Subject: Tracked carrier with a crane, 40 a year

We look after pumps, valves and pipework in quarries and utility corridors, and we build and repair our own fleet. Our crews still carry equipment over ground where no truck can go. We want a radio-controlled tracked utility platform with a small crane, with no seat, that an operator can walk beside.

It must carry 500 kg: 350 kg on its deck and 150 kg of loose kit that can't fall off. Fully loaded, it must climb 25°. On the flat it should reach 7 km/h. It travels on our trailers, so keep it within 2.7 m long, 1.6 m wide, 1.8 m high and 1,200 kg empty, with 180 mm of ground clearance.

The crane must lift 150 kg at 1.6 m from its turning axis, to both sides and behind, and reach 0.7 m below ground into pits. We proof-test at 125%. We also want to handle sensors and samples of up to 3 kg, gripper included, with our existing grippers, which have an ISO 9409-1-31.5-4-M5 flange. The machine should clear loose stone from its own path, down to 40 mm below ground.

Crews will lash things to it (1 kN at each tie point), push its nose through undergrowth (500 N) and set a 30 kg toolbox down over either track.

Our depots charge at 72 V, and we need four hours between charges. Expect mud, rain, frost and days of 35 °C. A stop must cut every drive. If the machine dies, our recovery truck, which has 24 V aboard, must be able to tow it.

Reliability comes before price, but this is a working machine in the upper middle of the market, not a showpiece. We have fabrication, machining and paint shops, and regular suppliers for castings, forgings, mouldings, sheet metal, hydraulics, plastics and electronics.

# The design

## What the ground and the hook demand

I size the drive at the brief's limits: 1,200 kg empty plus 500 kg of load, or 16.7 kN.

- **25° climb:** 7.05 kN of weight along the slope plus 0.76 kN of rolling drag (5%) is 7.8 kN. On a 172 mm pitch radius that is 671 Nm per track.
- **Turning on the spot, friction 0.7:** 0.7 × 16.7 × 1.38 / 4 = 4.0 kNm. Over a 1.13 m gauge it needs 613 Nm per track, or 685 Nm with rolling drag.
- **Crane:** 150 kg at the full 1.84 m is 2.7 kNm. With the boom's weight, about 3.2 kNm tilts the crane's seat.

## Where the crane stands, and what drives the tracks

| Choice | Taken | Alternative, and why it loses |
|---|---|---|
| Crane position | Over the rear drive box | Mid-hull: the same boom reaches 0.51 m past the tail instead of 1.42 m, and the column takes battery and deck room |
| Track drive | One electric motor per track | Hydraulic motors: pump and motor losses come out of every metre driven on a 10.8 kWh battery |
| Road wheels | End pairs on bogies, on sprung arms; a sprung centre wheel | Rigid axles: a stone lifts the hull by its full height, where a bogie's pin rises by half |
| Lifts behind | The blade doubles as a prop | Separate outriggers: more cylinders and width for the same job |

The boom stows forward over the deck, so it adds no length.

## Two drives in one box

The sprockets, reducers, motors, brakes and encoders share one axis. They leave 96 mm between the two encoders, inside a welded box 840 mm wide and 270 mm square. The same box carries the crane: two 6.35 mm ribs under its seat lead the tilting moment to the front and back walls.

Each output shaft runs in two 45 mm taper roller bearings. The track's middle plane lies 9 mm beyond the outer one, so the track's pull bends the shaft little.

## Keeping the track on

Each side has five twin road wheels. The bogie springs give 48 N/mm in front and 109 N/mm behind, where the drives and crane sit. Each idler hangs on a sprung crank that keeps about 1.4 kN in the track. Both cranks pivot on a 76 × 4 mm tube right through the hull, so the pull bends the tube and not the thin hull sides.

## Force needed and force available

| Axis | Needs | Has |
|---|---|---|
| Sprocket | 685 Nm | 16 × 48 × 0.92 = 707 Nm; 1,000 peak; reducer 1,100 |
| Parking brake | 606 Nm at 25° | 20 × 48 = 960 Nm |
| Slew, 5° out of level | 0.24 kNm from the load | 42 × 61 × 0.4 = 1.0 kNm |
| Luff, flat and run out | 2.8 kNm load + about 0.6 boom | 50 mm bore at 120 bar × 168 mm = 4.0 kNm |
| Telescope, at 75° | about 2.5 kN plus friction | 40 mm bore at 40 bar = 5.0 kN |
| Hoist, two falls | 0.75 kN | 2.0 kN on the first layer, 1.3 on the fifth |
| Blade lift | about 0.2 kNm | 3.0 kNm |
| Manipulator shoulder | about 27 Nm | 34 Nm |

The inner boom, 70 × 105 × 3 mm, sees 1,472 N × 710 mm / 30,000 mm³ = 35 MPa at the outer boom's mouth. Bronze plugs screwed through the mouth take up tube tolerance and wear.

## Making forty a year

Forty machines don't pay for press or die-casting tools. Laser-cut plate, bent tube and turned parts do most of the work.

| Pieces | Material | Process and what it asks |
|---|---|---|
| Hull, frames, drive box, column, booms | Mostly S355 | Laser, folding, sawing, welding; the arms' pivot bores and the crane seat are finished after welding, while the drives' seats and the boom pin's holes are machined first and held in line on mandrels |
| Arms, bogies | S355 | Laser-cut plate with turned hubs, pins and axles; the hubs are bored after welding |
| Pivot, boom and blade pins | 42CrMo4 | Turned |
| Wheel halves | A356 | Sand cast, then turned; drafted bosses, bevelled corners |
| Tyres | Natural rubber | Moulded onto the wheels |
| Cover and fender plates | 5052-H32 | Laser, some folded or rolled; TIG welded |
| Basket rails | 6061-T4 | Bent tube; this temper bends more readily than T6 |
| Arch hoops, nose guard | S235 | Bent tube; the guard's ends are notched |
| Wear edges | 450 HB steel | Laser, ground; bolted on, so they can be turned |
| Sheaves | Acetal | Turned |
| Scanner pedestal | PA12 | Sintered; a tapered hollow box without a mould |

Bought whole are the tracks, motors, reducers, brakes, slewing drive, winch, cylinders, struts, battery and six-axis manipulator. At this volume, developing our own arm makes no sense.

## Getting power across the turning joints

Cables and hoses pass from hull to drive box through two hollow 100 × 200 mm link beams. Four oil ways and a 12-way slip ring rise through the slewing drive's centre, for the luff and telescope cylinders and the crane's electrics. A spring reel feeds the boom head's cable and measures boom length and angle. Leads to the arches and marker lamps leave through the hull's sides, clear of the cover. The nose scanner's lead passes through the cover, and is unplugged before the cover comes off.

## Building it and opening it again

1. Weld and machine the hull and drive box, then paint.
2. Bolt on the slewing drive from inside the still open drive box, then fit the bench-built track drives and the suspension.
3. Install the battery, hydraulics and electronics, close the cover, and fit the arches and basket.
4. Fit the wheels and tracks, then the fenders and blade, and last the crane's column, boom and rope.

The fenders come off before a track does. The cover opens only with the boom raised, so a hand pump lifts the boom when power is gone. A prop clipped over the luff cylinder's rod must hold it there while anyone works in the hull.

## Check against the brief

| Target | Verdict |
|---|---|
| 2.7 × 1.6 × 1.8 m | Met: 2.42 m with the blade raised, 1.38 m, 1.61 m |
| 1,200 kg empty | Met on estimate: the budget is 900 kg, but the pieces add up to about 1,020; to be weighed |
| 180 mm clearance | Missed just inside the tracks, where the centre wheels' arms hang 142 mm above the ground. Under the hull it is 214 mm empty; laden, to be worked out. Even the axles' centres sit only 180 mm up, so slimmer arms won't cure the miss: will the buyer accept 142 mm there? |
| 500 kg load | Missed for small loose parts, the rest to be tested. A railed basket takes the loose kit, but small parts slip through the 114 mm gap between its rails and the 16 mm holes in its floor, so it needs fine mesh on sides and floor, and a net over the top. The deck load, spread behind it, puts about 1.3 kN on the worst rib: 1,300 × 546 / 8 / 1,425 = 62 MPa |
| 25° laden | Torque met if the drag is the guessed 5%: the lasting 707 Nm then leaves 5%, which 8% drag would use up. Measure it, and if need be gear down: 55:1 still gives 7 km/h, but the motor's peak must then be held to the reducer's 1,100 Nm. Grip and tipping to be tested |
| 7 km/h | Met: 125 rpm × 1.08 m = 8.1 km/h |
| 150 kg at 1.6 m | Met to the sides, at 1.84 m: load and boom tip it with about 2.4 kNm about the track's middle, against 5.0 from 900 kg of its own. Behind, only with the blade down (at most 2.7 kNm about its edge, against at least 8.8 kN × 0.55 m = 4.8); otherwise 75 kg. A 20° sector dead astern is out of reach; the union and slip ring allow a full turn, so the slewing limits must be opened, which hangs the load 3 cm further back |
| 0.7 m below ground | Met: 0.94 m with the boom flat |
| 125% proof load | Luff force met: about 4.2 kNm against 4.9 at 150 bar. To be proof-tested; the controller's 110% limit on the load moment must be raised for that |
| 3 kg, ISO flange | Met: about 27 Nm at the shoulder against 34; the flange is drawn to the standard |
| 40 mm below ground | Depth met: 53 mm. Width missed: the blade's 1.28 m must grow to at least the tracks' 1.36 m. It sits at the tail, so it clears only in reverse: does that suit the buyer? |
| Tie points, 1 kN | Tube met: 154 MPa at an arch's feet, against 235. The foot plates and their screws, under a sideways pull, are to be worked out and tested |
| Nose, 500 N | Met: about 149 MPa in the guard, against 235 |
| 30 kg toolbox | Met on the front fenders' drilled treads: 57 MPa, against about 80 beside a weld. On the fenders' noses and the thinner sheet boxes behind them, to be tested |
| 72 V, four hours | Voltage met. 10.8 kWh allows 2.7 kW on average; to be tested |
| Mud, rain, frost, 35 °C | Sealed motors and wheel bearings, fan-cooled boxes; to be tested. The drive box is vented, so its brakes and encoders must be ordered sealed. The battery needs a heater to charge below 0 °C |
| Stop cuts every drive | Met: the main contactor opens and the brakes fall |
| Towing when dead | Met: 24 V through a socket releases both track brakes; up to 4 km/h, where the motors reach 3,000 rpm. Faster, with no field weakening, their voltage could destroy the 100 V inverters |
| Price | Not costed |

These weak spots remain:

- Behind the crane, a load hangs up to 2.06 m past the last road wheel once the slewing limits are opened. The lowered blade cuts that to 1.51 m, which is why the controller halves the rating without it.
- Fully laden and pulling hard in reverse, the slim front springs are expected to reach their buffers. Track slack there is close to what the lugs tolerate, so this is the first field test. If a track jumps on a 25° slope, the other's brake has 960 Nm against 1,212, so the front springs must be stiffened until the slack stays well within the lugs' reach; just clearing the buffers leaves nearly all of it. The rate is to be worked out, and the empty ride gets harder.
- At full bump the last wheel clears the sprocket's rims by only about 4 mm. Buffer squeeze and weld tolerances must be added up, and the stroke shortened if they exceed it.

## A track that may jump, a boom that may drop

None of the changes called for above is in the model that follows. The springs, the prop, the basket, the slewing limits, the blade's width, the sealed brakes and encoders, the battery heater and the buyer's answers hold up its release.

design.py (build123d, millimetres) builds the pieces and their assembly, and ends with product, the parts list, where each made piece names the folder of its shop programs. Its other words: bodies: what moves as one, the first standing still; joins: how the copies of a body hold; joints: a tree, each at 0 in the pose drawn; stops: copies that meet at the end of a range; loops: pins that close a linkage; couples: gears, screws, belts and cables; springs: their two ends; cables: drawn only; order: each copy with the way it comes from, and how far; show: about six seconds of the product at work; digs: goes into the ground; carries: the load of its use; yearly: how many are made in a year; spec: the ratings, loads, sizes and flows of such a product; drives: what moves each axis; tools: tool points with their payload. Part 1 of 7:

FILE: design.py
"""Tracked utility platform with crane. x points to the rear, y to the vehicle's right, z up."""

import math
from contextlib import contextmanager

from build123d import *


SAND, BLACK, RUBBER = "#d9c49c paint", "#2b2b2e paint", "black rubber"

# Stock sheet and plate
T1, T2, T3, T4, T5, T6, T8, T10, T13, T16, T25 = 1.52, 1.9, 3.04, 3.42, 4.76, 6.35, 7.94, 9.53, 12.7, 15.88, 25.4
CLEAR = {3: 3.4, 4: 4.5, 5: 5.5, 6: 6.6, 8: 9, 10: 11, 12: 13.5}  # ISO 273 clearance holes
LEAD = 0.5  # lead-in chamfer
SLIP = 0.4  # play of a spigot in a laser-cut hole, before welding
TIGHT, SEAT_FIT, SEAL_FIT = 0.04, 0.02, 0.2  # interference of a pressed pin or bush, of a bearing, and of a rubber seal in its seat
JOURNAL_PLAY, CHROME_PLAY = 0.04, 0.08  # of a greased journal, and of one as turned whose hard chrome takes half
WHEEL_FIT, ROLLER_BEARING_FIT = 0.05, 0.035  # of a turning outer ring in its aluminium hub, which still grips it at 70 C
TAIL = 3  # pitches of drilled hole under a blind thread
WELD_VENT = 5  # in a hollow that welding closes
PITCH = {3: 0.5, 4: 0.7, 5: 0.8, 6: 1, 8: 1.25, 10: 1.5, 12: 1.75, 16: 2, 20: 2.5}

# Hull
HULL_Y, HULL_FLOOR, HULL_RIM = 270, 220, 720
NOSE_X, NOSE_Z, GLACIS_X, TAIL_X = -1052, 600, -720, 700
PROUD = 6  # the sides stand beyond the belly, for the fillet weld
SIDE_T, BELLY_T = 2.28, 2.66
INNER_Y, FRAME_Y, FLOOR_Z = HULL_Y - SIDE_T, HULL_Y + T5, HULL_FLOOR + BELLY_T
SHELF_Z, SHELF_Y, SHELF_X = 680, 400, (-650, 765)
SHELF_TOP = SHELF_Z + T6
SHELF_NOSE = (-935, 14)  # end and width of the strip that runs on along the frame's top, under the cover
SHELF_SLOTS, SHELF_SLOT_W = ((-415, 110), (-25, 90), (162, 55), (712, 65)), 40  # middle and length of the slots that shed mud
NOSE_POST, NOSE_CHORD = (18, 690), ((-1040, 664), (SHELF_NOSE[0], 484))  # the frame's front post, wide and up to; the upper edge of its chord along the glacis
NOSE_BRACE, NOSE_BRACE_D, NOSE_BRACE_R = ((-1048, 684), (-1002, 634), (-918, 606)), 16, 150
TAIL_BAY, TAIL_SILL_Z, TAIL_STAY_X = (TAIL_X + 12, 575), 240, (850, 910)  # the open bay's front edge and top; its sill runs on to a stay under the drive box
BULKHEAD_X, BULKHEAD_WAY = (-690, 50), (170, 640, 70)  # cable way: y, z, diameter
GROMMETS = {"Side": (20, SIDE_T), "Shelf": (20, T6), "Lead": (16, T5), "Hose": (30, T5)}  # hole, sheet
SIDE_WAY_X, SIDE_WAY_Z, SHELF_WAY_Y = (108, 650), 635, 312  # cable ways to the arches
BUMPER_Z, BUMPER_X = (605, 716), NOSE_X - T8
TOW_Y, TOW_Z, TOW_OUT, HOOK_LUG_Z = 225, 650, 26, 630
TAB_Y, TAB_Z = 130, 678
HULL_VENT_Y, HULL_VENT_Z, VENT_HOOD = (-195, 0, 195), 655, (120, 20)  # in the tail: air comes in at the middle and leaves at the sides

# Cover, basket and boom rest
COVER_Y, SKIRT_Z, COVER_SCREW_Z = HULL_Y + 3, 692, 706
SKIRT_SLOT, SKIRT_SLOT_RISE = (12, 7.6), 0.5  # with room above them, the screws only hold the cover down
COVER_PAD = (7, 24, 4)  # it takes up the play between skirt and hull at each screw
FOAM, FOAM_BITE, COVER_FLANGE = (12, 6), 2, 22  # the hull's rim bites into the cover's seal
SEAL_Z = HULL_RIM + FOAM[1] - FOAM_BITE
DECK = [(-1056, SEAL_Z), (-1052, 750), (-560, 797), (300, 815), (690, 776), (708, SEAL_Z)]
COVER_SCREW_X = (-980, -750, -300, 230, 440)
RIB_X, RIB_H, DECK_WAY = (-650, -168, 130, 430), 50, 16
SKIRT_FOOT_X, SKIRT_FOOT_L = (-900, *RIB_X, 665), 60  # the cover and its load stand on the shelves
BASKET_X, BASKET_Y, BASKET_Z, BASKET_TOP, BASKET_R = (-898, -110), 312, 822, 958, 70
BASKET_MID, BASKET_HALF = sum(BASKET_X) / 2, (BASKET_X[1] - BASKET_X[0]) / 2
TUBE_D, TUBE_WALL, TUBE_R = 22, 2, 44
POST_D, POST_PITCH, POSTS = 14, 124, 6
STUD_X, STUD_Y, STUD_D, REST_PAD, REST_SCREW_X = RIB_X[0], 225, 25, (90, 40), 32
REST_X, REST_FOOT_Y, REST_LEG, REST_TOP_Y = RIB_X[1], 222, (40, 30), 18
CRADLE_BAR, CRADLE_Y, CRADLE_H, CRADLE_FLARE, CRADLE_R = (50, 6), 52, 110, (16, 28), 12
PEDESTAL_X, PEDESTAL_BASE, PEDESTAL_TOP, PEDESTAL_Z, PEDESTAL_SCREW_Y = -965, (102, 304), (78, 266), 867, 115
SCANNER_D, SCANNER_H, SCANNER_SCREW_Y, SCANNER_BACK = 46, 76, 14, 4

# Track and wheels
TRACK_Y, TRACK_W, TRACK_T, CLEAT_H, CORD = 565, 230, 26, 14, 12
TRACK_PITCHES, CLEATS, LUG_W, LUG_H, HORN_W, HORN_H = 83, 125, 25, 26, 30, 35
WHEEL_R, IDLER_R, ROLLER_R, SPROCKET_R, SPROCKET_TEETH = 140, 110, 80, 160, 18
WHEEL_Z = TRACK_T + CLEAT_H + WHEEL_R
BOGIE_X, BOGIE_HALF, BOGIE_RISE, CENTRE_X = (-535, 535), 155, 20, -5
IDLER, SPROCKET, ROLLER_X = (-890, 624), (905, 490), (-380, -105, 170)
WHEEL_W, WHEEL_GAP, TYRE_T, WEB_T, DISH_R = 85, 20, 12, 6.5, 92  # from the wheel's middle plane
TYRE_SHOULDER, WEB_BLEND = 2.5, 4  # the last is the bevel in the corners behind the web
IDLER_CAP, IDLER_CAP_BOSS, IDLER_CAP_SINK = (176, 17, 4), 124, 15  # diameter, height and rim of the flat cap that fills the idler's dish
HUB_D, HUB_L, HUB_BORE, HUB_PCD, HUB_BOLTS, HUB_PILOT, CAP_T = 118, 72, 64, 98, 6, (80, 4), 4
HUB_WAIST, HUB_BOSS_W, HUB_DRAFT = 88, 21, 1.2  # behind the web, the hub is cast only round its bore and its bolts
WHEEL_BEARING, WHEEL_SEAT_Z, WHEEL_SEAL = (35, 72, 17), 40, (45, 72, 7)  # 6207
ROLLER_BEARING, ROLLER_SEAT_Z = (20, 47, 14), 44  # 6204
ROLLER_W, ROLLER_TYRE, ROLLER_FIT, SPOKES = 30, 10, 56, 6
ROLLER_POST, ROLLER_POST_Y, ROLLER_PRESS = (42, 2), 465, 2  # the upper run's weight presses the rollers into its rubber
AXLE_HOLLOW, ROLLER_HOLLOW, PIN_HOLLOW = (22, 140), (24, 24), (18, 95)  # drilled from the end that is welded in
AXLE_SPIGOT, AXLE_FIT = 36, 0.02  # the bearings slide onto their axles, and a nut clamps them over a spacer
WHEEL_SPACER, ROLLER_SPACER, SPACER_SET = (42, 3), (25, 2), 0.04  # they shorten so much under their nuts, M20 at 180 N m and M12 at 40
WHEEL_THREAD_L, ROLLER_THREAD_L, BOGIE_THREAD_L, STRUT_THREAD_L, SHAFT_THREAD_L = 34, 23, 32, 20, 30  # two pitches stand beyond each lock nut

# Suspension
PIVOT_D, BUSH_D, BUSH_L, BUSH_T, BOSS_D, ARM_HUB_D = 40, 44, 26, 2, 70, 58
BUSH_FLANGE_D, PIVOT_SEAL_D, PIVOT_SEAL = 53, 51.5, 2.6  # a square-section ring is stretched round each flange, squeezed between hub and pin, and lets old grease out
DOUBLER_R = 75
PIN_TAIL = (16, 10, 13)  # diameter, length and flats, by which a pivot pin is held against its nut
BOSS_Y, PIVOT_SEAT_Y, ARM_HUB_Y, END_PLAY = (258, 345.8), 290, (348, 436), 0.2
ARM_Y, BEAM_Y = 414, 446
ARM_REACH, ARM_DROP = 230, 125
ARM_TUBE, ARM_TUBE_OFFSET, ARM_TUBE_END = (40, 60, 4), 6, 15  # it joins a bogie arm's two hubs, clear of the strut's eye
ARM_PIVOT_Z = WHEEL_Z + BOGIE_RISE + ARM_DROP
ARM_PIVOT_X = (BOGIE_X[0] + ARM_REACH, BOGIE_X[1] - ARM_REACH)
CENTRE_PIVOT = (-225, 390)
EYE_Z, EYE_X, CENTRE_EYE_X, STRUT_TOP = 258, (195, 280), 275, 663
EYE_D, EYE_PIN, EYE_L, EYE_COLLAR, EYE_SPIGOT = 32, 20, 40, (30, 13), 24
SLEEVE_D, SLEEVE_FLANGE = 24, (30, 2)  # each eye rocks on a sleeve, which its nut clamps
STRUT_Y, STRUT_L, SEAT_Z = ARM_Y - EYE_COLLAR[1] - EYE_L / 2, STRUT_TOP - EYE_Z, 30
STRUTS = {"Bogie strut": (24, 18, 14), "Rear strut": (30, 24, 14), "Centre strut": (28, 24, 14), "Recoil strut": (32, 26, 16)}  # tube, piston, rod; the tube guides its spring
TOP_SEATS = {"Bogie strut": (44, 76), "Rear strut": (57, 70), "Centre strut": (46, 30), "Recoil strut": (56, 40)}  # diameter, and distance from the hull's eye
COILS = {  # wire, outside, active coils, free length, fitted length
    "Bogie spring": (8, 41, 24, 341, STRUT_L - SEAT_Z - TOP_SEATS["Bogie strut"][1]),  # 48 N/mm, 2 kN as fitted
    "Rear bogie spring": (11, 55, 16, 330, STRUT_L - SEAT_Z - TOP_SEATS["Rear strut"][1]),  # 109 N/mm, and 2.7 kN for the heavy tail
    "Centre spring": (6.5, 44, 24, 375, STRUT_L - SEAT_Z - TOP_SEATS["Centre strut"][1]),  # 14 N/mm
}
STROKES = {"Bogie strut": (-10, 58), "Rear strut": (-10, 50), "Centre strut": (-14, 94), "Damper": (-20, 107), "Recoil strut": (-60, 54)}  # from ride height to the end stops inside
DAMPER_VALVES = (140, 215)  # its two adjusters, from the upper eye
CENTRE_ARM_HOLE = (75, -22, 12)  # from the pivot, and its diameter
BOGIE_RANGES = {"Bogie beam": (-8, 24), "Rear bogie beam": (-3, 24)}  # against their arms: they can stay level through the whole bump stroke
BOGIE_STOP_R, BOGIE_STOP_D = 66, 25  # this pin and the rear strut's buffer keep the last wheel 4 mm off the sprocket's rims

# Tensioner: the idler's crank is sprung forward, and keeps about 1.4 kN in the track
CRANK_PIVOT, CRANK_SHIFT, IDLER_BEAM = (-885, 490), 6, (76, 4)  # its hub lies further out than an arm's, on a tube right through the hull
CRANK_SEAT_Y, BEAM_END_Y = BOSS_Y[1] + CRANK_SHIFT, 342
RECOIL_TOP, RECOIL_L, RECOIL_TILT = (-628, STRUT_TOP), 320, 3
RECOIL_THREAD, RECOIL_SOCKET, ADJUSTER_Z = (18, 134), 34, (91, 106, 134)  # from the crank's eye; the adjuster's hexagon, spring seat and nose
RECOIL_PLAY, TENSION_RANGE = 6, (-48, 24)  # before the nose meets the tube; the adjuster's travel, to let the track off and to take it up
COILS["Recoil spring"] = (7, 54, 17, 291, RECOIL_L - ADJUSTER_Z[1] - TOP_SEATS["Recoil strut"][1])
SHIELD_X, SHIELD, SHIELD_SLOT = (-765, -655), ((FRAME_Y, 615), (464, 600), (464, 535)), (76, 12, 566)  # under the spring; its slot's length, width and height

# Track drive, along y from the middle
BOX_HALF, BOX_Y, LINK_Y, LINK, DUCT_D = 135, 420, 205, (100, 200, 3), 80
BOX_TOP, BOX_BOTTOM, BOX_INNER_Y = SPROCKET[1] + BOX_HALF, SPROCKET[1] - BOX_HALF, BOX_Y - T13
MOUNT_D, MOUNT_PLAY, MOUNT_PCD, MOUNT_BOLTS, FLANGE_D, FLANGE_T = 180, 0.4, 215, 10, 240, 16
HOUSING_Y, NOSE_D = (404, 570), 116
TAPER, TAPER_Y, DRIVE_SEAL = (45, 85, 20.75), (424, 556), (55, 85, 10)  # 30209
SHAFT_Y, SHAFT_END_D, COLLAR_Y, DISC_Y = (334, 638), 40, 575, 625
REDUCER_D, REDUCER_L, REDUCER_PCD, REDUCER_BOLTS, RATIO = 172, 120, 150, 6, 48
MOTOR_D, MOTOR_L, MOTOR_PCD, MOTOR_SHAFT, BRAKE_L, BRAKE_PCD, ENCODER_L, ENCODER_PCD = 140, 160, 156, 24, 52, 112, 24, 48
SPROCKET_PCD, SPROCKET_BOLTS, SPROCKET_HUB_D, SPROCKET_HUB_L, HUB_FLANGE_T = 140, 8, 76, 65, 12
DRUM, DRUM_LAP, RING_Y, RIM_W, RIM_T = (240, 2.5), 6, 87, 42, 2.66  # the toothed rings lap over the drum's ends, and a rim beside each carries the band
NOTCH, TOOTH_R, TOOTH_EDGE_R = (18, 38), 6, 3  # widths at root and mouth
INNER_KEY, OUTER_KEY = (12, 8, 63), (14, 9, 56)  # DIN 6885 A, in opposite pairs
BOX_INSIDE, BOX_LIP, BOTTOM_PITCH, GASKET_T, GASKET_GAP = BOX_HALF - T5, 20, 128, 2, 1.6
BOTTOM_Y, BOTTOM_WINDOW_Y, BOX_DRAIN = HULL_Y - 2, 252, (10, 340)  # the cover under the box lies between the frames' stays; each end has a drain
SEAT_RIB_Y, SEAT_RIB_H, SEAT_RIB_LEG = 63, 45, 30
FIN, FIN_Y, FIN_PITCH, FINS = (170, 3), (130, 218), 10, 5  # two banks on each motor, with its terminals between them
FAN, FAN_Y, FAN_SCREWS, FAN_BORE = (120, 38), 190, 105, 114
VENT_W, VENT_PITCH, OUTLET_X, OUTLET_L, OUTLETS = 7, 12, -60, 80, 10

# Crane
SLEW_X, SEAT_D, SEAT_PCD, SEAT_BOLTS, SLEW_H, SLEW_WAY, PLATTER_PCD = SPROCKET[0], 246, 205, 8, 66, 90, 218
SLEW_Z = BOX_TOP + T13
PLATTER_Z = SLEW_Z + SLEW_H
COLUMN_Z = PLATTER_Z + T16
SLEW_PILOT, PILOT_PLAY = (120, 3), 0.3  # under and over the slewing drive
UNION_Z, UNION_ENDS, UNION_SCREW_X, ROTOR_D, ROTOR_FLATS, ROTOR_PLAY = BOX_TOP - T5, (-60, 170), 54, 50, 32, 3
UNION_PORT_R, ROTOR_PORT_Z, ROTOR_COLLAR, ROTOR_SEAL = 25, (748, 774), (58, 6), (43, 70, 3)
HAND_HOLE, HAND_HOLE_Z, DRAIN = (120, 64), 800, 15  # in the column's back, and at the feet of its webs
PLATTER_BOLTS = (45, 90, 135, 225, 270, 315)
WORM, SLEW_TURN = (-118, 138, 34), -45  # the worm's input face, from the slew drive's foot
WORM_FLANGE, WORM_SCREW_X = (98, 56, 10), 41
GEAR_HEAD, SLEW_MOTOR, SLEW_BRAKE, SLEW_BRAKE_AT = (68, 78), (60, 92), (48, 66), (-33, 48)  # diameters and lengths; the brake lies across the gear head, above it and out from the flange
RELEASE, RELEASE_RISE = (28, 105), 42  # the handle that lifts the brake, for slewing by hand
BOOM_PIN, LUFF_TOP, LUFF_FOOT = (990, 1485), (820, 1345), (810, 765)
BOOM_PIN_D, LUFF_PIN_D, SMALL_PIN_D = 30, 25, 16
BOOM, INNER_BOOM = (90, 125, 4), (70, 105, 3)  # wide, deep, wall
BOOM_X, BOOM_Z, INNER_X, INNER_MITRE, COLLAR_X, COLLAR_RAKE = (-214, 950), 1542.5, (-327, 860), 30, (-245, -200), 10
BOOM_STRAP, BOOM_STRAP_X, HEEL_PLATE = (225, 40), 30, (112, 76)
CHEEK_Y, CHEEK_HOLES = BOOM[0] / 2, ((865, 1451), (858, 1405))
COLUMN_Y = CHEEK_Y + T10 + 1
COLUMN_FRONT, COLUMN_REAR, COLUMN_WEB_Z = 878, (968, 1018), (1200, 1330)
WINCH, WINDOW_D, WINCH_PCD, WINCH_BOLTS = (938, 1265), 64, 84, 8
WINCH_HALF, WINCH_D, DRUM_R, DRUM_W = COLUMN_Y - T1, 100, 28, 20  # 2 degrees of fleet to the pivot sheave
RAM_Z, RAM_X, TELESCOPE = 1562, (-318, 915), 600
PAD_D, PAD_STEM, PAD_Y, PAD_PLAY, PAD_X_AT = 26, 14, 18, 0.35, (-226, 830)
PAD_THREAD, PAD_KEY, PAD_SHIM = (20, 1.5), (8, 8), (20, 1.5)  # the mouth's pads are screwed up to the inner boom, and the tail's are shimmed to the outer
ROPE_D, SHEAVE_R, HEAD_SHEAVE, GUIDE_SHEAVE_Z, BLOCK_Z = 4, 32, (-336, 1485), 1405, 1240
SHEAVE_RIM, GROOVE_R, GROOVE_FLARE = 36, 2.15, 22.5
KEEPER_D, KEEPER_R, KEEPER_ANGLES = 6, 40, {"pivot": 70, "head": 135, "guide": 200, "block": (229, 311)}  # pins that keep the rope in its grooves
REEL, REEL_AT, REEL_SCREW, REEL_FOOT = (128, 70), (520, 1518), 75, 6.5  # on the boom's far side
HOIST_AT, DEAD_END_X, FORK_L = (HEAD_SHEAVE[0], 1443), -283, 50  # the block hangs midway between its falls
HEAD_X, HEAD_Z, HEAD_Y = (-385, -291), (1360, BOOM_Z + INNER_BOOM[1] / 2), INNER_BOOM[0] / 2
HEAD_BROW, HEAD_THROAT, HEAD_CHIN_R, HEAD_FACE_SET = (-370, 1520), (-300, 1476), 34, 3  # the front leans back to this x above this z; the back steps in below the boom
HEAD_WING, PIN_SINK = (-360, 122), 2  # the roof's wing, from this x and out to this y; the head's pins lie flush in countersinks so deep
HEAD_WAY = (-358, 1568)  # cable way to the limit switch
BLOCK_GAP, BLOCK_TIE_Z = 18, (58, -72)
SWITCH_AT, SWITCH_SCREW_Z, SWITCH_T = (-308, 1402), (0, 16), 14
LUFF_RANGE, SLEW_RANGE = (0, 75), (-170, 170)
LUFF_EYE_W, BLADE_EYE_W, PIN_PLAY, PIN_HEAD = 50, 52, 1, 4

# Manipulator, a bought arm. A joint's barrel, half its length, its neck, and how far the neck's face is from its axis
LARGE, SMALL = dict(barrel=68, half=31, neck=48, face=62), dict(barrel=44, half=22, neck=38, face=28)
ARM_BASE, ARM_BASE_D, ARM_BASE_H, ARM_BASE_PCD, ARM_SINK_D = (-326, 87), 64, 34, 44, 11.4  # the last for an ISO 10642 M5 head
SHOULDER, ELBOW_D = (36, 46), 56  # the second joint's face from the first's axis, and its axis under the base; the forearm's half of the elbow
UPPER_ARM, FOREARM, ARM_TUBES, CAP_H = 305, 205, (37, 34), 10
JOINT_GAP, JOINT_SPIGOT = 0.5, ((26, 7), (32, 11))
ARM_POSE = (-6, 0, 79, -54, 106, 0)
ARM_RANGES = ((-85, 95), (-175, 175), (-175, 175), (-95, 205), (-175, 175), (-175, 175))  # the boom head bounds the first
TOOL_FLANGE_L, TOOL_PCD, TOOL_SPIGOT, TOOL_RECESS = 14, 31.5, (40, 6), (20, 4)

# Blade
BLADE = [(1262, 58), (1246, 150), (1246, 235), (1262, 325)]
BLADE_Y, BLADE_BEAM, BLADE_BEAM_Y, BLADE_BEAM_Z = 640, (80, 5), 520, 192
BEAM_TINE, PUSH_WAIST = 26, (1050, 208, 50)  # depth of the forks over and under the beam; the arms clear the drive box at their waist
BLADE_PIN, BLADE_ARM_Y, BLADE_RAM = (745, 270), 205, ((1088, 585), (1075, 185))
BLADE_RANGE, LASH_Y, LASH_D, LASH_R = (-13, 15), 565, 10, 15
WEAR_EDGE_W, WEAR_EDGE_OUT, WEAR_BEVEL, WEAR_PITCH, WEAR_BOLTS = 70, 18, (12, 6), 128, 5  # each half stands out below the mouldboard, and is turned when worn
PUSH_BOSS, BLADE_BUSH, BLADE_SEAL_W = (44, 44), (32, 35), 4  # outside and length
GREASE_WAY = 3

# Arches and fenders
FOOT_X, FOOT_Y, FOOT_SPREAD, FOOT_KNEE, FOOT_SCREW, CROSSBAR_Z = (-490, 57, 615), 370, 100, 762, 130, 882
FOOT_TOP = SHELF_TOP + T5
HOOP_X, ARCH_TOP, ARCH_Y, ARCH_R, SKIN_Z = 47, (1160, 1080), 312, 55, 955
RAIL_Z, GUARD_END_Z, GUARD_Y, GUARD_Z, GUARD_SHORT = 828, 809, 297, 712, 5  # a notched end stops short of the axis of the tube that it meets
GUARD_X = BUMPER_X - T5 - TUBE_D / 2
LAMP_Y, CAMERA_Y, AERIAL_Y, AERIAL_X, AERIAL_L = 232, (150, -235, 60), 256, (-22, 22), 420
FENDER_AT, FENDER_SLOPE, FENDER_Y, FENDER_KINK, FENDER_TIP = (51.5, 772), 3, 664, 505, (668, 404)
TREAD_SEAM_X, TREAD_SEAM, TREAD_Y = (-392, -148), 2, 530  # three plates, with an open seam between each two
SPINE, SPINE_X = (50, 30, 3), (-470, -10)  # under the tread's inner edge, inboard of the track
TREAD_HOLE, TREAD_PITCH, TREAD_ROWS, TREAD_FIELDS = 8, (25, 30), 7, ((-308, 6), (-72, 5))  # middle and columns of each field
FENDER_FOOT_X, FENDER_FOOT, FENDER_SCREW, KNEE = (-216.5, 336), (250, 78), (100, 341), (38, 78)
BOX_LEG_X, LEG_PAD, LEG_PAD_GAP = (835, 885), (54, 10, 3), 2.5  # the box's tail stands on the drive box
BOX_FRONT, BOX_SLOPE, BOX_L, BOX_SIDE_H, BOX_OUTER_Y = (56, 824), 3.5, 835, 60, 682
MUDGUARD_R, MUDGUARD_ANGLE, MUDGUARD_LIP, MUDGUARD_RIB = 225, 76, 15, 14  # it curls down round the sprocket, on a rib that is part of the box's wall
LIDS, LID_W, LID_SCREW = ((180, 210), (650, 155)), 140, 10  # along the box's top: middle, length
MARKER_ALONG = (60, 790)
WALL_Y = SHELF_Y + T5

# Inside the hull
BATTERY_X, BATTERY, RAIL = -320, (600, 420, 290), (20, 13)
BATTERY_FOOT = (325, 160)
PUMP_X, PUMP_FOOT, FILLER_X = 380, (150, 105), 67
TRAY_X, TRAY_Z, TRAY, TRAY_SCREW, LEDGE = 370, 500, (580, 510), (250, 245), 40
TRAY_TOP = TRAY_Z + T5
ON_TRAY = {  # middle on the tray, body, fixing holes
    "Inverter": ([(170, -150), (170, 150)], (190, 130, 60), [(x, y) for x in (-70, 70) for y in (-72, 72)]),
    "Fuse block": ([(-215, -185)], (80, 70, 34), [(-48, 0), (48, 0)]),
    "Main contactor": ([(-70, -185)], (66, 58, 70), [(-42, 0), (42, 0)]),
    "Converter": ([(-150, -80)], (220, 110, 60), [(-118, 0), (118, 0)]),
    "Control converter": ([(25, 90)], (70, 90, 40), [(0, -52), (0, 52)]),
    "Tilt sensor": ([(25, -80)], (50, 50, 24), [(0, -32), (0, 32)]),
    "Safety relay": ([(170, 0)], (110, 45, 70), [(-63, 0), (63, 0)]),
    "Radio": ([(-150, 195)], (150, 80, 36), [(-83, 0), (83, 0)]),
}
COOLER, COOLER_FEET, COOLER_WAYS = (190, 130, 44), [(x, y) for x in (-102, 102) for y in (-45, 45)], 15  # under the tray, one below each inverter
BOARD_AT, BOARD, BOARD_T, BOARD_HOLES, SPACER_H = (-130, 65), (160, 100), 1.6, (150, 90), 10
PLUG_ROW, PLUGS = 40, (  # the board's sockets along its two long edges
    {"supply": -56, "contactor": -34, "safety": -10, "valves": 40},
    {"battery": -56, "drives": -32, "radio": -6, "lamps": 24, "limit": 52},
)
STOP_AT, PANEL_Y, PANEL_Z, STATION_SCREW = (872, -240), {"Stop station": 250, "Key station": 130, "Tow socket": -155, "Charging socket": -250}, 98, 42
SLEW_LEAD, HOSE_WAY, LUFF_WAY_Z, MARKER_WAY, DUCT_Z = (845, 255), (-88, 570), 850, (116, 785), 48
HAND_PUMP_AT, HAND_PUMP, HAND_PUMP_SCREW, HAND_PUMP_PORT = (88, -20), (100, 44, 50), 62, 22  # on the drive box's back


# Sketch shapes and paths


def polar(r, angle):
    return r * math.cos(math.radians(angle)), r * math.sin(math.radians(angle))


def circle_of(pcd, count, start=0):
    return [polar(pcd / 2, start + 360 * k / count) for k in range(count)]


def between(a, b, x):
    """The height at x of the line through a and b."""
    return a[1] + (b[1] - a[1]) * (x - a[0]) / (b[0] - a[0])


def rounded_path(points, radii, closed):
    """Edges through the points. A positive radius rounds that corner, a negative one chamfers it."""
    ends, edges = [], []
    for k, (point, r) in enumerate(zip(points, radii)):
        if not r:
            ends.append((point, None, point))
            continue
        back, on = (points[k - 1] - point).normalized(), (points[(k + 1) % len(points)] - point).normalized()
        half = math.radians(back.get_angle(on)) / 2
        run = r / math.tan(half) if r > 0 else -r
        crown = point + (back + on).normalized() * (r / math.sin(half) - r)
        a, b = point + back * run, point + on * run
        ends.append((a, Edge.make_three_point_arc(a, crown, b) if r > 0 else Edge.make_line(a, b), b))
    for k, (_, corner, leaves) in enumerate(ends):
        edges += [corner] if corner else []
        meets = ends[(k + 1) % len(ends)][0]
        if (closed or k + 1 < len(ends)) and (meets - leaves).length > 1e-6:
            edges.append(Edge.make_line(leaves, meets))
    return Wire(edges)


def face_up(wire):
    face = Face(wire)
    return face if face.normal_at().Z > 0 else -face


class Outline(BaseSketchObject):
    """A polygon of corners (x, y) or (x, y, radius); a negative radius is a chamfer."""

    def __init__(self, *corners, mode=Mode.ADD):
        wire = rounded_path([Vector(*c[:2]) for c in corners], [c[2] if len(c) > 2 else 0 for c in corners], True)
        super().__init__(face_up(wire), mode=mode)


class Folded(Outline):
    """The section of a folded sheet: t thick on the left of the points, with inside radius r unless a point has its own."""

    def __init__(self, points, t, r):
        spots = [Vector(*p[:2]) for p in points]
        ways = [(b - a).normalized() for a, b in zip(spots, spots[1:])]
        this, other = [], []
        for point, spot, before, after in zip(points, spots, ways[:1] + ways, ways + ways[-1:]):
            across = Vector(-before.Y - after.Y, before.X + after.X) * (t / (1 + before.dot(after)))
            turn, inside = before.cross(after).Z, point[2] if len(point) > 2 else r
            radii = (0, 0) if abs(turn) < 1e-9 else (inside + t, inside) if turn > 0 else (inside, inside + t)
            this.append((spot.X, spot.Y, radii[0]))
            other.append((spot.X + across.X, spot.Y + across.Y, radii[1]))
        super().__init__(*this, *other[::-1])


def tangent_angles(circles):
    """For circles (x, y, r) in anticlockwise order: the outward direction of the tangent from each to the next."""
    pairs = zip(circles, circles[1:] + circles[:1])
    return [math.degrees(math.atan2(b[1] - a[1], b[0] - a[0]) - math.acos((a[2] - b[2]) / math.dist(a[:2], b[:2]))) for a, b in pairs]


class Wrapped(BaseSketchObject):
    """The outline of a band pulled round circles (x, y, r), given anticlockwise."""

    def __init__(self, *circles, mode=Mode.ADD):
        angles, edges = tangent_angles(circles), []
        on = lambda c, angle: Vector(*c[:2]) + Vector(*polar(c[2], angle))
        for k, c in enumerate(circles):
            wrap = (angles[k] - angles[k - 1]) % 360
            edges.append(Edge.make_three_point_arc(on(c, angles[k - 1]), on(c, angles[k] - wrap / 2), on(c, angles[k])))
            edges.append(Edge.make_line(on(c, angles[k]), on(circles[(k + 1) % len(circles)], angles[k])))
        super().__init__(face_up(Wire(edges)), mode=mode)


class Stepped(Outline):
    """The half section of a turned piece from z = start: steps (diameter, z of its end) outside and in the bore, with lead-in chamfers."""

    def __init__(self, outside, bore=(), start=0, lead=LEAD):
        def side(steps, sign):
            points, z = [], start
            for k, (d, end) in enumerate(steps):
                sharp = lambda n: 0 <= n < len(steps) and (steps[n][0] - d) * sign > -4 * lead
                points += [(d / 2, z, 0 if sharp(k - 1) else -lead), (d / 2, end, 0 if sharp(k + 1) else -lead)]
                z = end
            return points

        inside = side(bore, -1) if bore else [(0, start), (0, outside[-1][1])]
        super().__init__(*side(outside, 1), *inside[::-1])


def holes(d, places):
    """Round cut-outs in the open sketch."""
    with Locations(*places):
        Circle(d / 2, mode=Mode.SUBTRACT)


def drilled(d, depth, planes):
    """Plain holes in the open part, each into the work from its plane."""
    with Locations(*planes):
        Cylinder(d / 2, depth, align=(Align.CENTER, Align.CENTER, Align.MAX), mode=Mode.SUBTRACT)


def tapped(d, depth, planes):
    """Blind threads in the open part, with the tap drill's hole below."""
    drilled(d - PITCH[d], depth + TAIL * PITCH[d], planes)
    drilled(d, depth, planes)


def at(x=0, y=0, z=0, up=(0, 0, 1), along=None):
    """A place whose own z points along up."""
    return Plane((x, y, z), along or ((1, 0, 0) if abs(up[0]) < 0.9 else (0, 1, 0)), up).location


UP, DOWN, FORE, AFT, LEFT, RIGHT = (0, 0, 1), (0, 0, -1), (-1, 0, 0), (1, 0, 0), (0, -1, 0), (0, 1, 0)
ON_BASE = (Align.CENTER, Align.CENTER, Align.MIN)
FLIP = Rot(180, 0, 0)


def round_bar(d, z0, z1, place=Location()):
    """A cylinder in the open part, along the place's z."""
    with Locations(place * Pos(0, 0, z0)):
        Cylinder(d / 2, z1 - z0, align=ON_BASE)


def tube_path(points, r):
    return rounded_path([Vector(*p) for p in points], [0, *(r if isinstance(r, tuple) else [r] * (len(points) - 2)), 0], False)


def bent_tube(points, r=TUBE_R, d=TUBE_D, wall=TUBE_WALL):
    path = tube_path(points, r)
    with BuildPart() as tube:
        with BuildSketch(Plane(points[0], z_dir=Vector(*points[1]) - Vector(*points[0]))):
            Circle(d / 2)
            if wall:
                Circle(d / 2 - wall, mode=Mode.SUBTRACT)
        sweep(path=path)
    return tube.part


def sawn(length, w, h=None, wall=0, mitres=(0, 0)):
    """Stock along z from 0: round of diameter w, or w by h; a mitre moves its end by tan(mitre) times x."""
    with BuildPart() as bar:
        with BuildSketch(Plane.XY.offset(-w)):
            if h is None:
                Circle(w / 2)
                if wall:
                    Circle(w / 2 - wall, mode=Mode.SUBTRACT)
            elif wall:
                RectangleRounded(w, h, 1.5 * wall)
                RectangleRounded(w - 2 * wall, h - 2 * wall, 0.5 * wall, mode=Mode.SUBTRACT)
            else:
                Rectangle(w, h)
        extrude(amount=length + 2 * w)
        for z, mitre, keep in zip((0, length), mitres, (Keep.TOP, Keep.BOTTOM)):
            split(bisect_by=Plane((0, 0, z), z_dir=(-math.tan(math.radians(mitre)), 0, 1)), keep=keep)
    return bar.part


def turned(outside, bore=(), start=0, lead=LEAD):
    with BuildPart() as piece:
        with BuildSketch(Plane.XZ):
            Stepped(outside, bore, start, lead)
        revolve(axis=Axis.Z)
    return piece.part


def plate(length, width, t, r=3, d=0, places=()):
    with BuildPart() as piece:
        with BuildSketch():
            RectangleRounded(length, width, r) if r else Rectangle(length, width)
            if d:
                holes(d, places)
        extrude(amount=t)
    return piece.part


# Sizes that follow from the named ones

TRACK_WHEELS = ((BOGIE_X[0] - BOGIE_HALF, WHEEL_Z, WHEEL_R), (BOGIE_X[1] + BOGIE_HALF, WHEEL_Z, WHEEL_R), (*SPROCKET, SPROCKET_R), (*IDLER, IDLER_R))
TRACK_ANGLES = tangent_angles(TRACK_WHEELS)
SPROCKET_PHASE = TRACK_ANGLES[1] + (TRACK_ANGLES[2] - TRACK_ANGLES[1]) % 360 / 2
ROLLERS = [(x, IDLER[1] + (IDLER_R - ROLLER_R + ROLLER_PRESS - (x - IDLER[0]) * polar(1, TRACK_ANGLES[2])[0]) / polar(1, TRACK_ANGLES[2])[1]) for x in ROLLER_X]
CENTRE_AXLE = (CENTRE_X - CENTRE_PIVOT[0], WHEEL_Z - CENTRE_PIVOT[1])
ARM_PIVOTS = [(x, ARM_PIVOT_Z) for x in ARM_PIVOT_X] + [CENTRE_PIVOT]
SPRING_X = [ARM_PIVOT_X[0] - EYE_X[0], ARM_PIVOT_X[1] + EYE_X[1], CENTRE_PIVOT[0] + CENTRE_EYE_X]
DAMPER_X = [ARM_PIVOT_X[0] - EYE_X[1], ARM_PIVOT_X[1] + EYE_X[0]]
RECOIL_PIN = tuple(Vector(RECOIL_TOP) - Vector(polar(RECOIL_L, RECOIL_TILT)))[:2]
ARM_L = math.hypot(ARM_REACH, ARM_DROP)
REST_TOP = BOOM_Z - BOOM[1] / 2 - CRADLE_BAR[1]
REST_FOOT = BASKET_Z + T3 / 2
REST_LEAN = math.degrees(math.atan2(REST_FOOT_Y - REST_TOP_Y, REST_TOP - REST_FOOT))
REST_LENGTH = math.hypot(REST_FOOT_Y - REST_TOP_Y, REST_TOP - REST_FOOT)
LEG_LEAN = math.degrees(math.atan2(FOOT_SPREAD - HOOP_X, CROSSBAR_Z - FOOT_KNEE))
LUFF_L, BLADE_RAM_L, RAM_L = math.dist(LUFF_TOP, LUFF_FOOT), math.dist(*BLADE_RAM), RAM_X[1] - RAM_X[0]
KEEPERS = {name: tuple(Vector(centre) + Vector(polar(KEEPER_R, KEEPER_ANGLES[name])))[:2] for name, centre in (("pivot", BOOM_PIN), ("head", HEAD_SHEAVE), ("guide", (HEAD_SHEAVE[0], GUIDE_SHEAVE_Z)))}
WINCH_SCREWS = circle_of(WINCH_PCD, WINCH_BOLTS, 22.5)
REAR_LEAN = math.degrees(math.atan2(COLUMN_REAR[1] - COLUMN_REAR[0], BOOM_PIN[1] - COLUMN_Z))


def deck_z(x):
    return next(between(a, b, x) for a, b in zip(DECK, DECK[1:]) if a[0] <= x <= b[0])


def deck_slope(x):
    return math.degrees(math.atan(deck_z(x + 1) - deck_z(x)))


def leg_x(z):
    """How far from the middle of its foot an arch leg's side is, at that height."""
    return between((FOOT_KNEE, FOOT_SPREAD), (CROSSBAR_Z, HOOP_X), z) + TUBE_D / 2 / polar(1, LEG_LEAN)[0]


def track_stations(count):
    """Places at even steps along the track's cord, from the middle of the sprocket's wrap; their x points outward from the inner face."""
    runs = []
    for k in (2, 3, 0, 1):
        wheel, following = TRACK_WHEELS[k], TRACK_WHEELS[(k + 1) % 4]
        wrap = (TRACK_ANGLES[k] - TRACK_ANGLES[k - 1]) % 360
        runs.append((math.radians(wrap) * (wheel[2] + CORD), wheel, TRACK_ANGLES[k - 1], wrap))
        runs.append((math.sqrt(math.dist(wheel[:2], following[:2]) ** 2 - (wheel[2] - following[2]) ** 2), wheel, TRACK_ANGLES[k], 0))
    total, stations = sum(run[0] for run in runs), []
    for n in range(count):
        s = (runs[0][0] / 2 + n * total / count) % total
        for length, wheel, angle, wrap in runs:
            if s <= length:
                stations.append(Pos(*wheel[:2]) * Rot(0, 0, angle + wrap * s / length) * Pos(wheel[2], 0 if wrap else s))
                break
            s -= length
    return stations


def hoop_path(top):
    leg = [(FOOT_SPREAD, FOOT_Y, FOOT_TOP), (FOOT_SPREAD, FOOT_Y, FOOT_KNEE), (HOOP_X, FOOT_Y, CROSSBAR_Z), (HOOP_X, ARCH_Y, top)]
    return [(x, -y, z) for x, y, z in leg] + leg[::-1]


def arch_lean(top):
    return math.degrees(math.atan2(FOOT_Y - ARCH_Y, top - CROSSBAR_Z))


RAIL_PATH = [(0, -BASKET_Y, 0), (BASKET_HALF, -BASKET_Y, 0), (BASKET_HALF, BASKET_Y, 0), (0, BASKET_Y, 0)]
BRACKET_END = Vector(HOOP_X, 0, CROSSBAR_Z) + Vector(FOOT_SPREAD - HOOP_X, 0, FOOT_KNEE - CROSSBAR_Z).normalized() * GUARD_SHORT
BRACKET_PATH = [(FOOT_SPREAD, 0, FOOT_TOP), (FOOT_SPREAD, 0, FOOT_KNEE), tuple(BRACKET_END)]
BRACKET_NOTCH = at(HOOP_X - TUBE_D, 0, CROSSBAR_Z, FORE)
GUARD_CORNER, GUARD_JOINT = Vector(GUARD_X, GUARD_Y, GUARD_Z), Vector(FOOT_X[0] - between((FOOT_KNEE, FOOT_SPREAD), (CROSSBAR_Z, HOOP_X), GUARD_END_Z), FOOT_Y, GUARD_END_Z)
GUARD_END = GUARD_JOINT - (GUARD_JOINT - GUARD_CORNER).normalized() * GUARD_SHORT
GUARD_PATH = [(x, e * y, z) for e in (-1, 1) for x, y, z in (GUARD_END, GUARD_CORNER)[::-e]]
GUARD_NOTCHES = [at(GUARD_JOINT.X, s * FOOT_Y, GUARD_END_Z) * Rot(0, LEG_LEAN, 0) * Pos(0, 0, TUBE_D) for s in (-1, 1)]
FENDER_PATH = [(0, FENDER_Y, 0), (-FENDER_KINK, FENDER_Y, 0), (-FENDER_TIP[0], FENDER_TIP[1], 0)]
CRADLE_PATH = [(0, e * y, z) for e in (-1, 1) for y, z in ((CRADLE_Y + CRADLE_FLARE[0], CRADLE_H + CRADLE_FLARE[1]), (CRADLE_Y, CRADLE_H), (CRADLE_Y, CRADLE_BAR[1] / 2))[::-e]]
LASH_PATH = [(0, 0, -36), (-44, 0, -36), (-44, 0, 36), (0, 0, 36)]
NOSE_BRACE_PATH = [(x, 0, z) for x, z in NOSE_BRACE]
BRACE_FROM, BRACE_X = (-545, 402), -400


# Hull: plates are drawn in the vehicle's x and z


def hull_outline(top):
    return (NOSE_X - PROUD, top), (NOSE_X - PROUD, NOSE_Z - PROUD / 2, 10), (GLACIS_X - PROUD / 2, HULL_FLOOR - PROUD, 10), (TAIL_X + PROUD, HULL_FLOOR - PROUD, 10), (TAIL_X + PROUD, top)


def make_hull_side():
    with BuildPart() as side:
        with BuildSketch():
            Outline(*hull_outline(HULL_RIM))
            holes(BOSS_D + SLIP, ARM_PIVOTS)
            holes(CLEAR[6], [(x, COVER_SCREW_Z) for x in COVER_SCREW_X])
            holes(GROMMETS["Side"][0], [(x, SIDE_WAY_Z) for x in SIDE_WAY_X])
            holes(IDLER_BEAM[0] + SLIP, [CRANK_PIVOT])
        extrude(amount=SIDE_T)
    return side.part


def make_nut_plate():
    return plate(40, 20, T6, 3, 6, [(0, 0)])


def make_side_frame():
    """The black frame that doubles the hull's side, carries the running gear, and reaches back to the drive box."""
    sill, band, r = 255, 585, 8
    bays = ((-548, -515), (-495, -425), (55, 85), (105, 215), (520, 570), (595, 665))
    gusset_bays = (
        ((-395, 345), (-320, 420), (-320, band), (-395, band)),
        ((-300, 440), (-265, 475), (-205, 475), (0, sill), (35, sill), (35, band), (-300, band)),
        ((-800, 470), (-570, 470), (-570, 530), (-800, 530)),
        ((345, 440), (480, 440), (480, band), (345, band)),
    )
    band_bays = ((-295, -140), (-70, 15), (80, 135), (205, 295), (350, 465), (620, 680))
    nose = (SHELF_NOSE[0], SHELF_Z), (*NOSE_CHORD[1], r), (*NOSE_CHORD[0], 20), (NOSE_X - PROUD + NOSE_POST[0], NOSE_POST[1]), (NOSE_X - PROUD, NOSE_POST[1])
    idler_bays = ((-910, 560), (-790, 560), (-790, SHELF_Z - 18), (-910, SHELF_Z - 18)), ((-815, 445), (-815, 385), (-700, sill), (-670, sill), (-670, 445))
    (bay_x, bay_top), (stay, stay_back), box_front, rake = TAIL_BAY, TAIL_STAY_X, SPROCKET[0] - BOX_HALF, 40
    tail = (
        (stay_back, HULL_FLOOR - PROUD, 30), (stay_back + rake, BOX_BOTTOM), (stay, BOX_BOTTOM), (stay, TAIL_SILL_Z, r), (bay_x, TAIL_SILL_Z, r), (bay_x, bay_top, r),
        (box_front, bay_top), (box_front, BOX_TOP - 15), (TAIL_X + 25, SHELF_Z),
    )
    with BuildPart() as frame:
        with BuildSketch():
            Outline(*hull_outline(SHELF_Z)[1:3], *tail, *nose)
            for x0, x1 in bays:
                Outline((x0, sill, r), (x1, sill, r), (x1, band, r), (x0, band, r), mode=Mode.SUBTRACT)
            for bay in (*gusset_bays, *idler_bays):
                Outline(*((*corner, r) for corner in bay), mode=Mode.SUBTRACT)
            for x0, x1 in band_bays:  # behind the track's upper run
                Outline((x0, band + 18, r), (x1, band + 18, r), (x1, SHELF_Z - 18, r), (x0, SHELF_Z - 18, r), mode=Mode.SUBTRACT)
            holes(BOSS_D + SLIP, ARM_PIVOTS)
            holes(IDLER_BEAM[0] + SLIP, [CRANK_PIVOT])
        extrude(amount=T5)
    return frame.part


def make_nose_brace():
    return bent_tube(NOSE_BRACE_PATH, NOSE_BRACE_R, NOSE_BRACE_D, 0)


def make_belly():
    with BuildPart() as belly:
        with BuildSketch(Plane.XZ):
            Folded([(NOSE_X, HULL_RIM), (NOSE_X, NOSE_Z), (GLACIS_X, HULL_FLOOR), (TAIL_X, HULL_FLOOR), (TAIL_X, HULL_RIM)], BELLY_T, 7)
        extrude(amount=INNER_Y, both=True)
        drilled(DUCT_D, BELLY_T, [at(TAIL_X, s * LINK_Y, SPROCKET[1] + z, AFT) for s in (-1, 1) for z in (-DUCT_Z, DUCT_Z)])  # cable ways
        for y in HULL_VENT_Y:
            vent = at(TAIL_X, y, HULL_VENT_Z, AFT)
            drilled(FAN_BORE, BELLY_T, [vent])
            drilled(CLEAR[4], BELLY_T, [vent * Pos(*p) for p in FAN_HOLES])
    return belly.part


def make_bulkhead():
    relief, window, hand_hole = 12, (400, 290), (200, 60)
    with BuildPart() as bulkhead:
        with BuildSketch():
            Outline((-INNER_Y, FLOOR_Z, -relief), (INNER_Y, FLOOR_Z, -relief), (INNER_Y, HULL_RIM), (-INNER_Y, HULL_RIM))
            holes(BULKHEAD_WAY[2], [(s * BULKHEAD_WAY[0], BULKHEAD_WAY[1]) for s in (-1, 1)])
            with Locations((0, 420)):
                RectangleRounded(*window, 70, mode=Mode.SUBTRACT)
            with Locations((0, BULKHEAD_WAY[1])):
                SlotOverall(*hand_hole, mode=Mode.SUBTRACT)
        extrude(amount=T2)
    return bulkhead.part

def make_shelf():
    nose, strip = SHELF_NOSE
    with BuildPart() as shelf:
        with BuildSketch():
            Outline((nose, HULL_Y), (SHELF_X[1], HULL_Y), (SHELF_X[1], SHELF_Y, 10), (SHELF_X[0], SHELF_Y, 10), (SHELF_X[0], HULL_Y + strip, 30), (nose, HULL_Y + strip, 5))
            holes(6, [(x + e * FOOT_SCREW, FOOT_Y) for x in FOOT_X for e in (-1, 1)])
            holes(8, [(x + e * FENDER_SCREW[0], FENDER_SCREW[1]) for x in FENDER_FOOT_X for e in (-1, 1)])
            holes(GROMMETS["Shelf"][0], [(x, SHELF_WAY_Y) for x in SIDE_WAY_X])
            for x, length in SHELF_SLOTS:
                with Locations((x, SHELF_WAY_Y)):
                    RectangleRounded(length, SHELF_SLOT_W, 10, mode=Mode.SUBTRACT)
        extrude(amount=T6)
    return shelf.part


def make_bumper():
    return plate(2 * (INNER_Y - 8), BUMPER_Z[1] - BUMPER_Z[0], T8, 8, 6, [(s * TAB_Y, TAB_Z - sum(BUMPER_Z) / 2) for s in (-1, 1)])


def lug(reach, foot, r, d, t):
    """An eye of radius r at the origin, on a foot that lies reach below it."""
    with BuildPart() as piece:
        with BuildSketch():
            Wrapped((0, 0, r), (0, -reach, foot / 2))
            split(bisect_by=Plane((0, -reach, 0), z_dir=(0, 1, 0)))
            holes(d, [(0, 0)])
        extrude(amount=t)
    return piece.part


def make_tow_lug():
    return lug(TOW_OUT, 46, 15, 12.4, T10)


def make_tie_lug():
    return lug(18, 26, 8, 6.4, T5)


def make_pivot_boss():
    length = BOSS_Y[1] - BOSS_Y[0]
    return turned([(BOSS_D, PIVOT_SEAT_Y - BOSS_Y[0]), (ARM_HUB_D, length)], [(21, PIVOT_SEAT_Y - BOSS_Y[0]), (PIVOT_D, length)])


def doubler(pivots):
    """It stiffens the hull's side from within, round the pivot bosses."""
    circles = [(*pivot, DOUBLER_R) for pivot in pivots]
    with BuildPart() as piece:
        with BuildSketch():
            if len(circles) > 1:
                Wrapped(*circles)
            else:
                with Locations(*pivots):
                    Circle(DOUBLER_R)
            holes(BOSS_D + SLIP, pivots)
        extrude(amount=T6)
    return piece.part


def make_front_doubler():
    return doubler(ARM_PIVOTS[::2])


def make_rear_doubler():
    return doubler(ARM_PIVOTS[1:2])


STUD_L = EYE_L + SLEEVE_FLANGE[1] - 1  # it ends short of the sleeve, so that the nut clamps that
BOSS_HOLLOW = (22, 68)


def make_strut_boss():
    length = STRUT_Y - EYE_L / 2 - FRAME_Y
    with BuildPart() as boss:
        add(turned([(2 * (SHELF_Z - STRUT_TOP), length), (EYE_PIN - 0.04, length + STUD_L), (12, length + STUD_L + STRUT_THREAD_L)], lead=1))
        drilled(*BOSS_HOLLOW, [at(up=DOWN)])
    return boss.part


def flat_piece(t, *corners):
    with BuildPart() as piece:
        with BuildSketch():
            Outline(*corners)
        extrude(amount=t)
    return piece.part


def make_strut_gusset():
    """Outward from the frame, and down from a spring's boss to the sill."""
    top, sill, wide, narrow = 2 * STRUT_TOP - SHELF_Z, HULL_FLOOR + 12, 70, 15
    return flat_piece(T5, (0, sill), (narrow, sill, 4), (wide, top - 20, 20), (wide, top), (0, top))


def make_pivot_gusset():
    """Outward from the frame, and up from a bogie arm's boss to the shelf."""
    step, wide, narrow, top = 16, 65, 15, SHELF_Z - ARM_PIVOT_Z
    return flat_piece(T5, (0, BOSS_D / 2), (step, BOSS_D / 2), (step, ARM_HUB_D / 2), (wide, ARM_HUB_D / 2), (wide, 60, 20), (narrow, top), (0, top))


def make_roller_post():
    return sawn(ROLLER_POST_Y - FRAME_Y, ROLLER_POST[0], wall=ROLLER_POST[1])


def make_roller_axle():
    middle, spigot = TRACK_Y - ROLLER_POST_Y, 25
    ring = ROLLER_SEAT_Z + ROLLER_BEARING[2]
    with BuildPart() as axle:
        add(turned([(ROLLER_POST[0] - 2 * ROLLER_POST[1] - SLIP, 8), (27, middle - ring), (ROLLER_BEARING[0] - AXLE_FIT, middle + ring - 4), (12, middle + ring - 4 + ROLLER_THREAD_L)], start=-spigot))
        drilled(*ROLLER_HOLLOW, [at(z=-spigot, up=DOWN)])
    return axle.part


def make_idler_beam():
    """Both idlers' cranks hang on its ends, so that the tracks' pull bends it and not the hull's sides."""
    with BuildPart() as beam:
        add(sawn(2 * BEAM_END_Y, IDLER_BEAM[0], wall=IDLER_BEAM[1]))
        drilled(WELD_VENT, 2 * IDLER_BEAM[1], [at(IDLER_BEAM[0] / 2, 0, BEAM_END_Y, AFT)])
    return beam.part


def make_crank_pin():
    """From the end of the idler beam, which it plugs."""
    (d, wall), seat, plug = IDLER_BEAM, CRANK_SEAT_Y - BEAM_END_Y, 12
    end = ARM_HUB_Y[1] + CRANK_SHIFT + BUSH_T + END_PLAY - BEAM_END_Y
    with BuildPart() as pin:
        add(turned([(d - 2 * wall - SLIP, 0), (d, seat - 3), (ARM_HUB_D, seat), (PIVOT_D - JOURNAL_PLAY, end), (20, end + BOGIE_THREAD_L)], start=-plug))
        drilled(*PIN_HOLLOW, [at(z=-plug, up=DOWN)])
    return pin.part


def make_spring_shield():
    """It keeps the stones that the wheels throw up off the recoil spring, and sheds mud outward."""
    length, (slot, width, z) = SHIELD_X[1] - SHIELD_X[0], SHIELD_SLOT
    with BuildPart() as shield:
        with BuildSketch(Plane.YZ):
            Folded(SHIELD, T3, 5)
        extrude(amount=length / 2, both=True)
        with BuildSketch(Plane((0, SHIELD[-1][0], z), AFT, RIGHT)):
            SlotOverall(slot, width)
        extrude(amount=T3, mode=Mode.SUBTRACT)
    return shield.part


def make_floor_rail():
    length = 2 * INNER_Y - 40
    with BuildPart() as rail:
        Box(*RAIL, length, align=ON_BASE)
        drilled(10, RAIL[1], [at(0, RAIL[1] / 2, length / 2 + s * y, RIGHT) for s in (-1, 1) for y in (BATTERY_FOOT[1], PUMP_FOOT[1])])
    return rail.part


def make_tray_ledge():
    """Its back, at y = 0, lies on the hull's side."""
    half, tab = TRAY[0] / 2 - 10, TRAY_SCREW[0] - 20
    edge = [(half, 0), (half, -LEDGE, 5), (tab, -LEDGE, 5), (tab - 20, -LEDGE / 2, 5)]
    with BuildPart() as ledge:
        with BuildSketch():
            Outline(*edge, *((-x, *rest) for x, *rest in edge[::-1]))
            holes(6, [(e * TRAY_SCREW[0], TRAY_SCREW[1] - INNER_Y) for e in (-1, 1)])
        extrude(amount=T6)
    return ledge.part


# Drive box, about the sprockets' axis


def make_link_beam():
    return sawn(SPROCKET[0] - BOX_HALF - TAIL_X, LINK[0], LINK[1], LINK[2])


def make_drive_box():
    with BuildPart() as box:
        with BuildSketch(Plane.XZ):
            Folded([(BOX_HALF, BOX_HALF), (-BOX_HALF, BOX_HALF), (-BOX_HALF, -BOX_HALF)], T5, 9)
        extrude(amount=BOX_INNER_Y, both=True)
        drilled(DUCT_D, T5, [at(-BOX_HALF, s * LINK_Y, z, FORE) for s in (-1, 1) for z in (-DUCT_Z, DUCT_Z)])
        drilled(SLEW_WAY, T5, [at(z=BOX_HALF)])
        drilled(CLEAR[12], T5, [at(x, y, BOX_HALF) for x, y in circle_of(SEAT_PCD, SEAT_BOLTS, 22.5)])
        drilled(CLEAR[6], T5, [at(e * UNION_SCREW_X, 0, BOX_HALF) for e in (-1, 1)])
        stop_x = STOP_AT[0] - SPROCKET[0]
        drilled(4, T5, [at(stop_x, STOP_AT[1] + e * STATION_SCREW, BOX_HALF) for e in (-1, 1)])
        drilled(GROMMETS["Lead"][0], T5, [at(stop_x, STOP_AT[1], BOX_HALF), at(SLEW_LEAD[0] - SPROCKET[0], SLEW_LEAD[1], BOX_HALF)])  # cable ways
    return box.part


FAN_HOLES = [(e * FAN_SCREWS / 2, s * FAN_SCREWS / 2) for e in (-1, 1) for s in (-1, 1)]
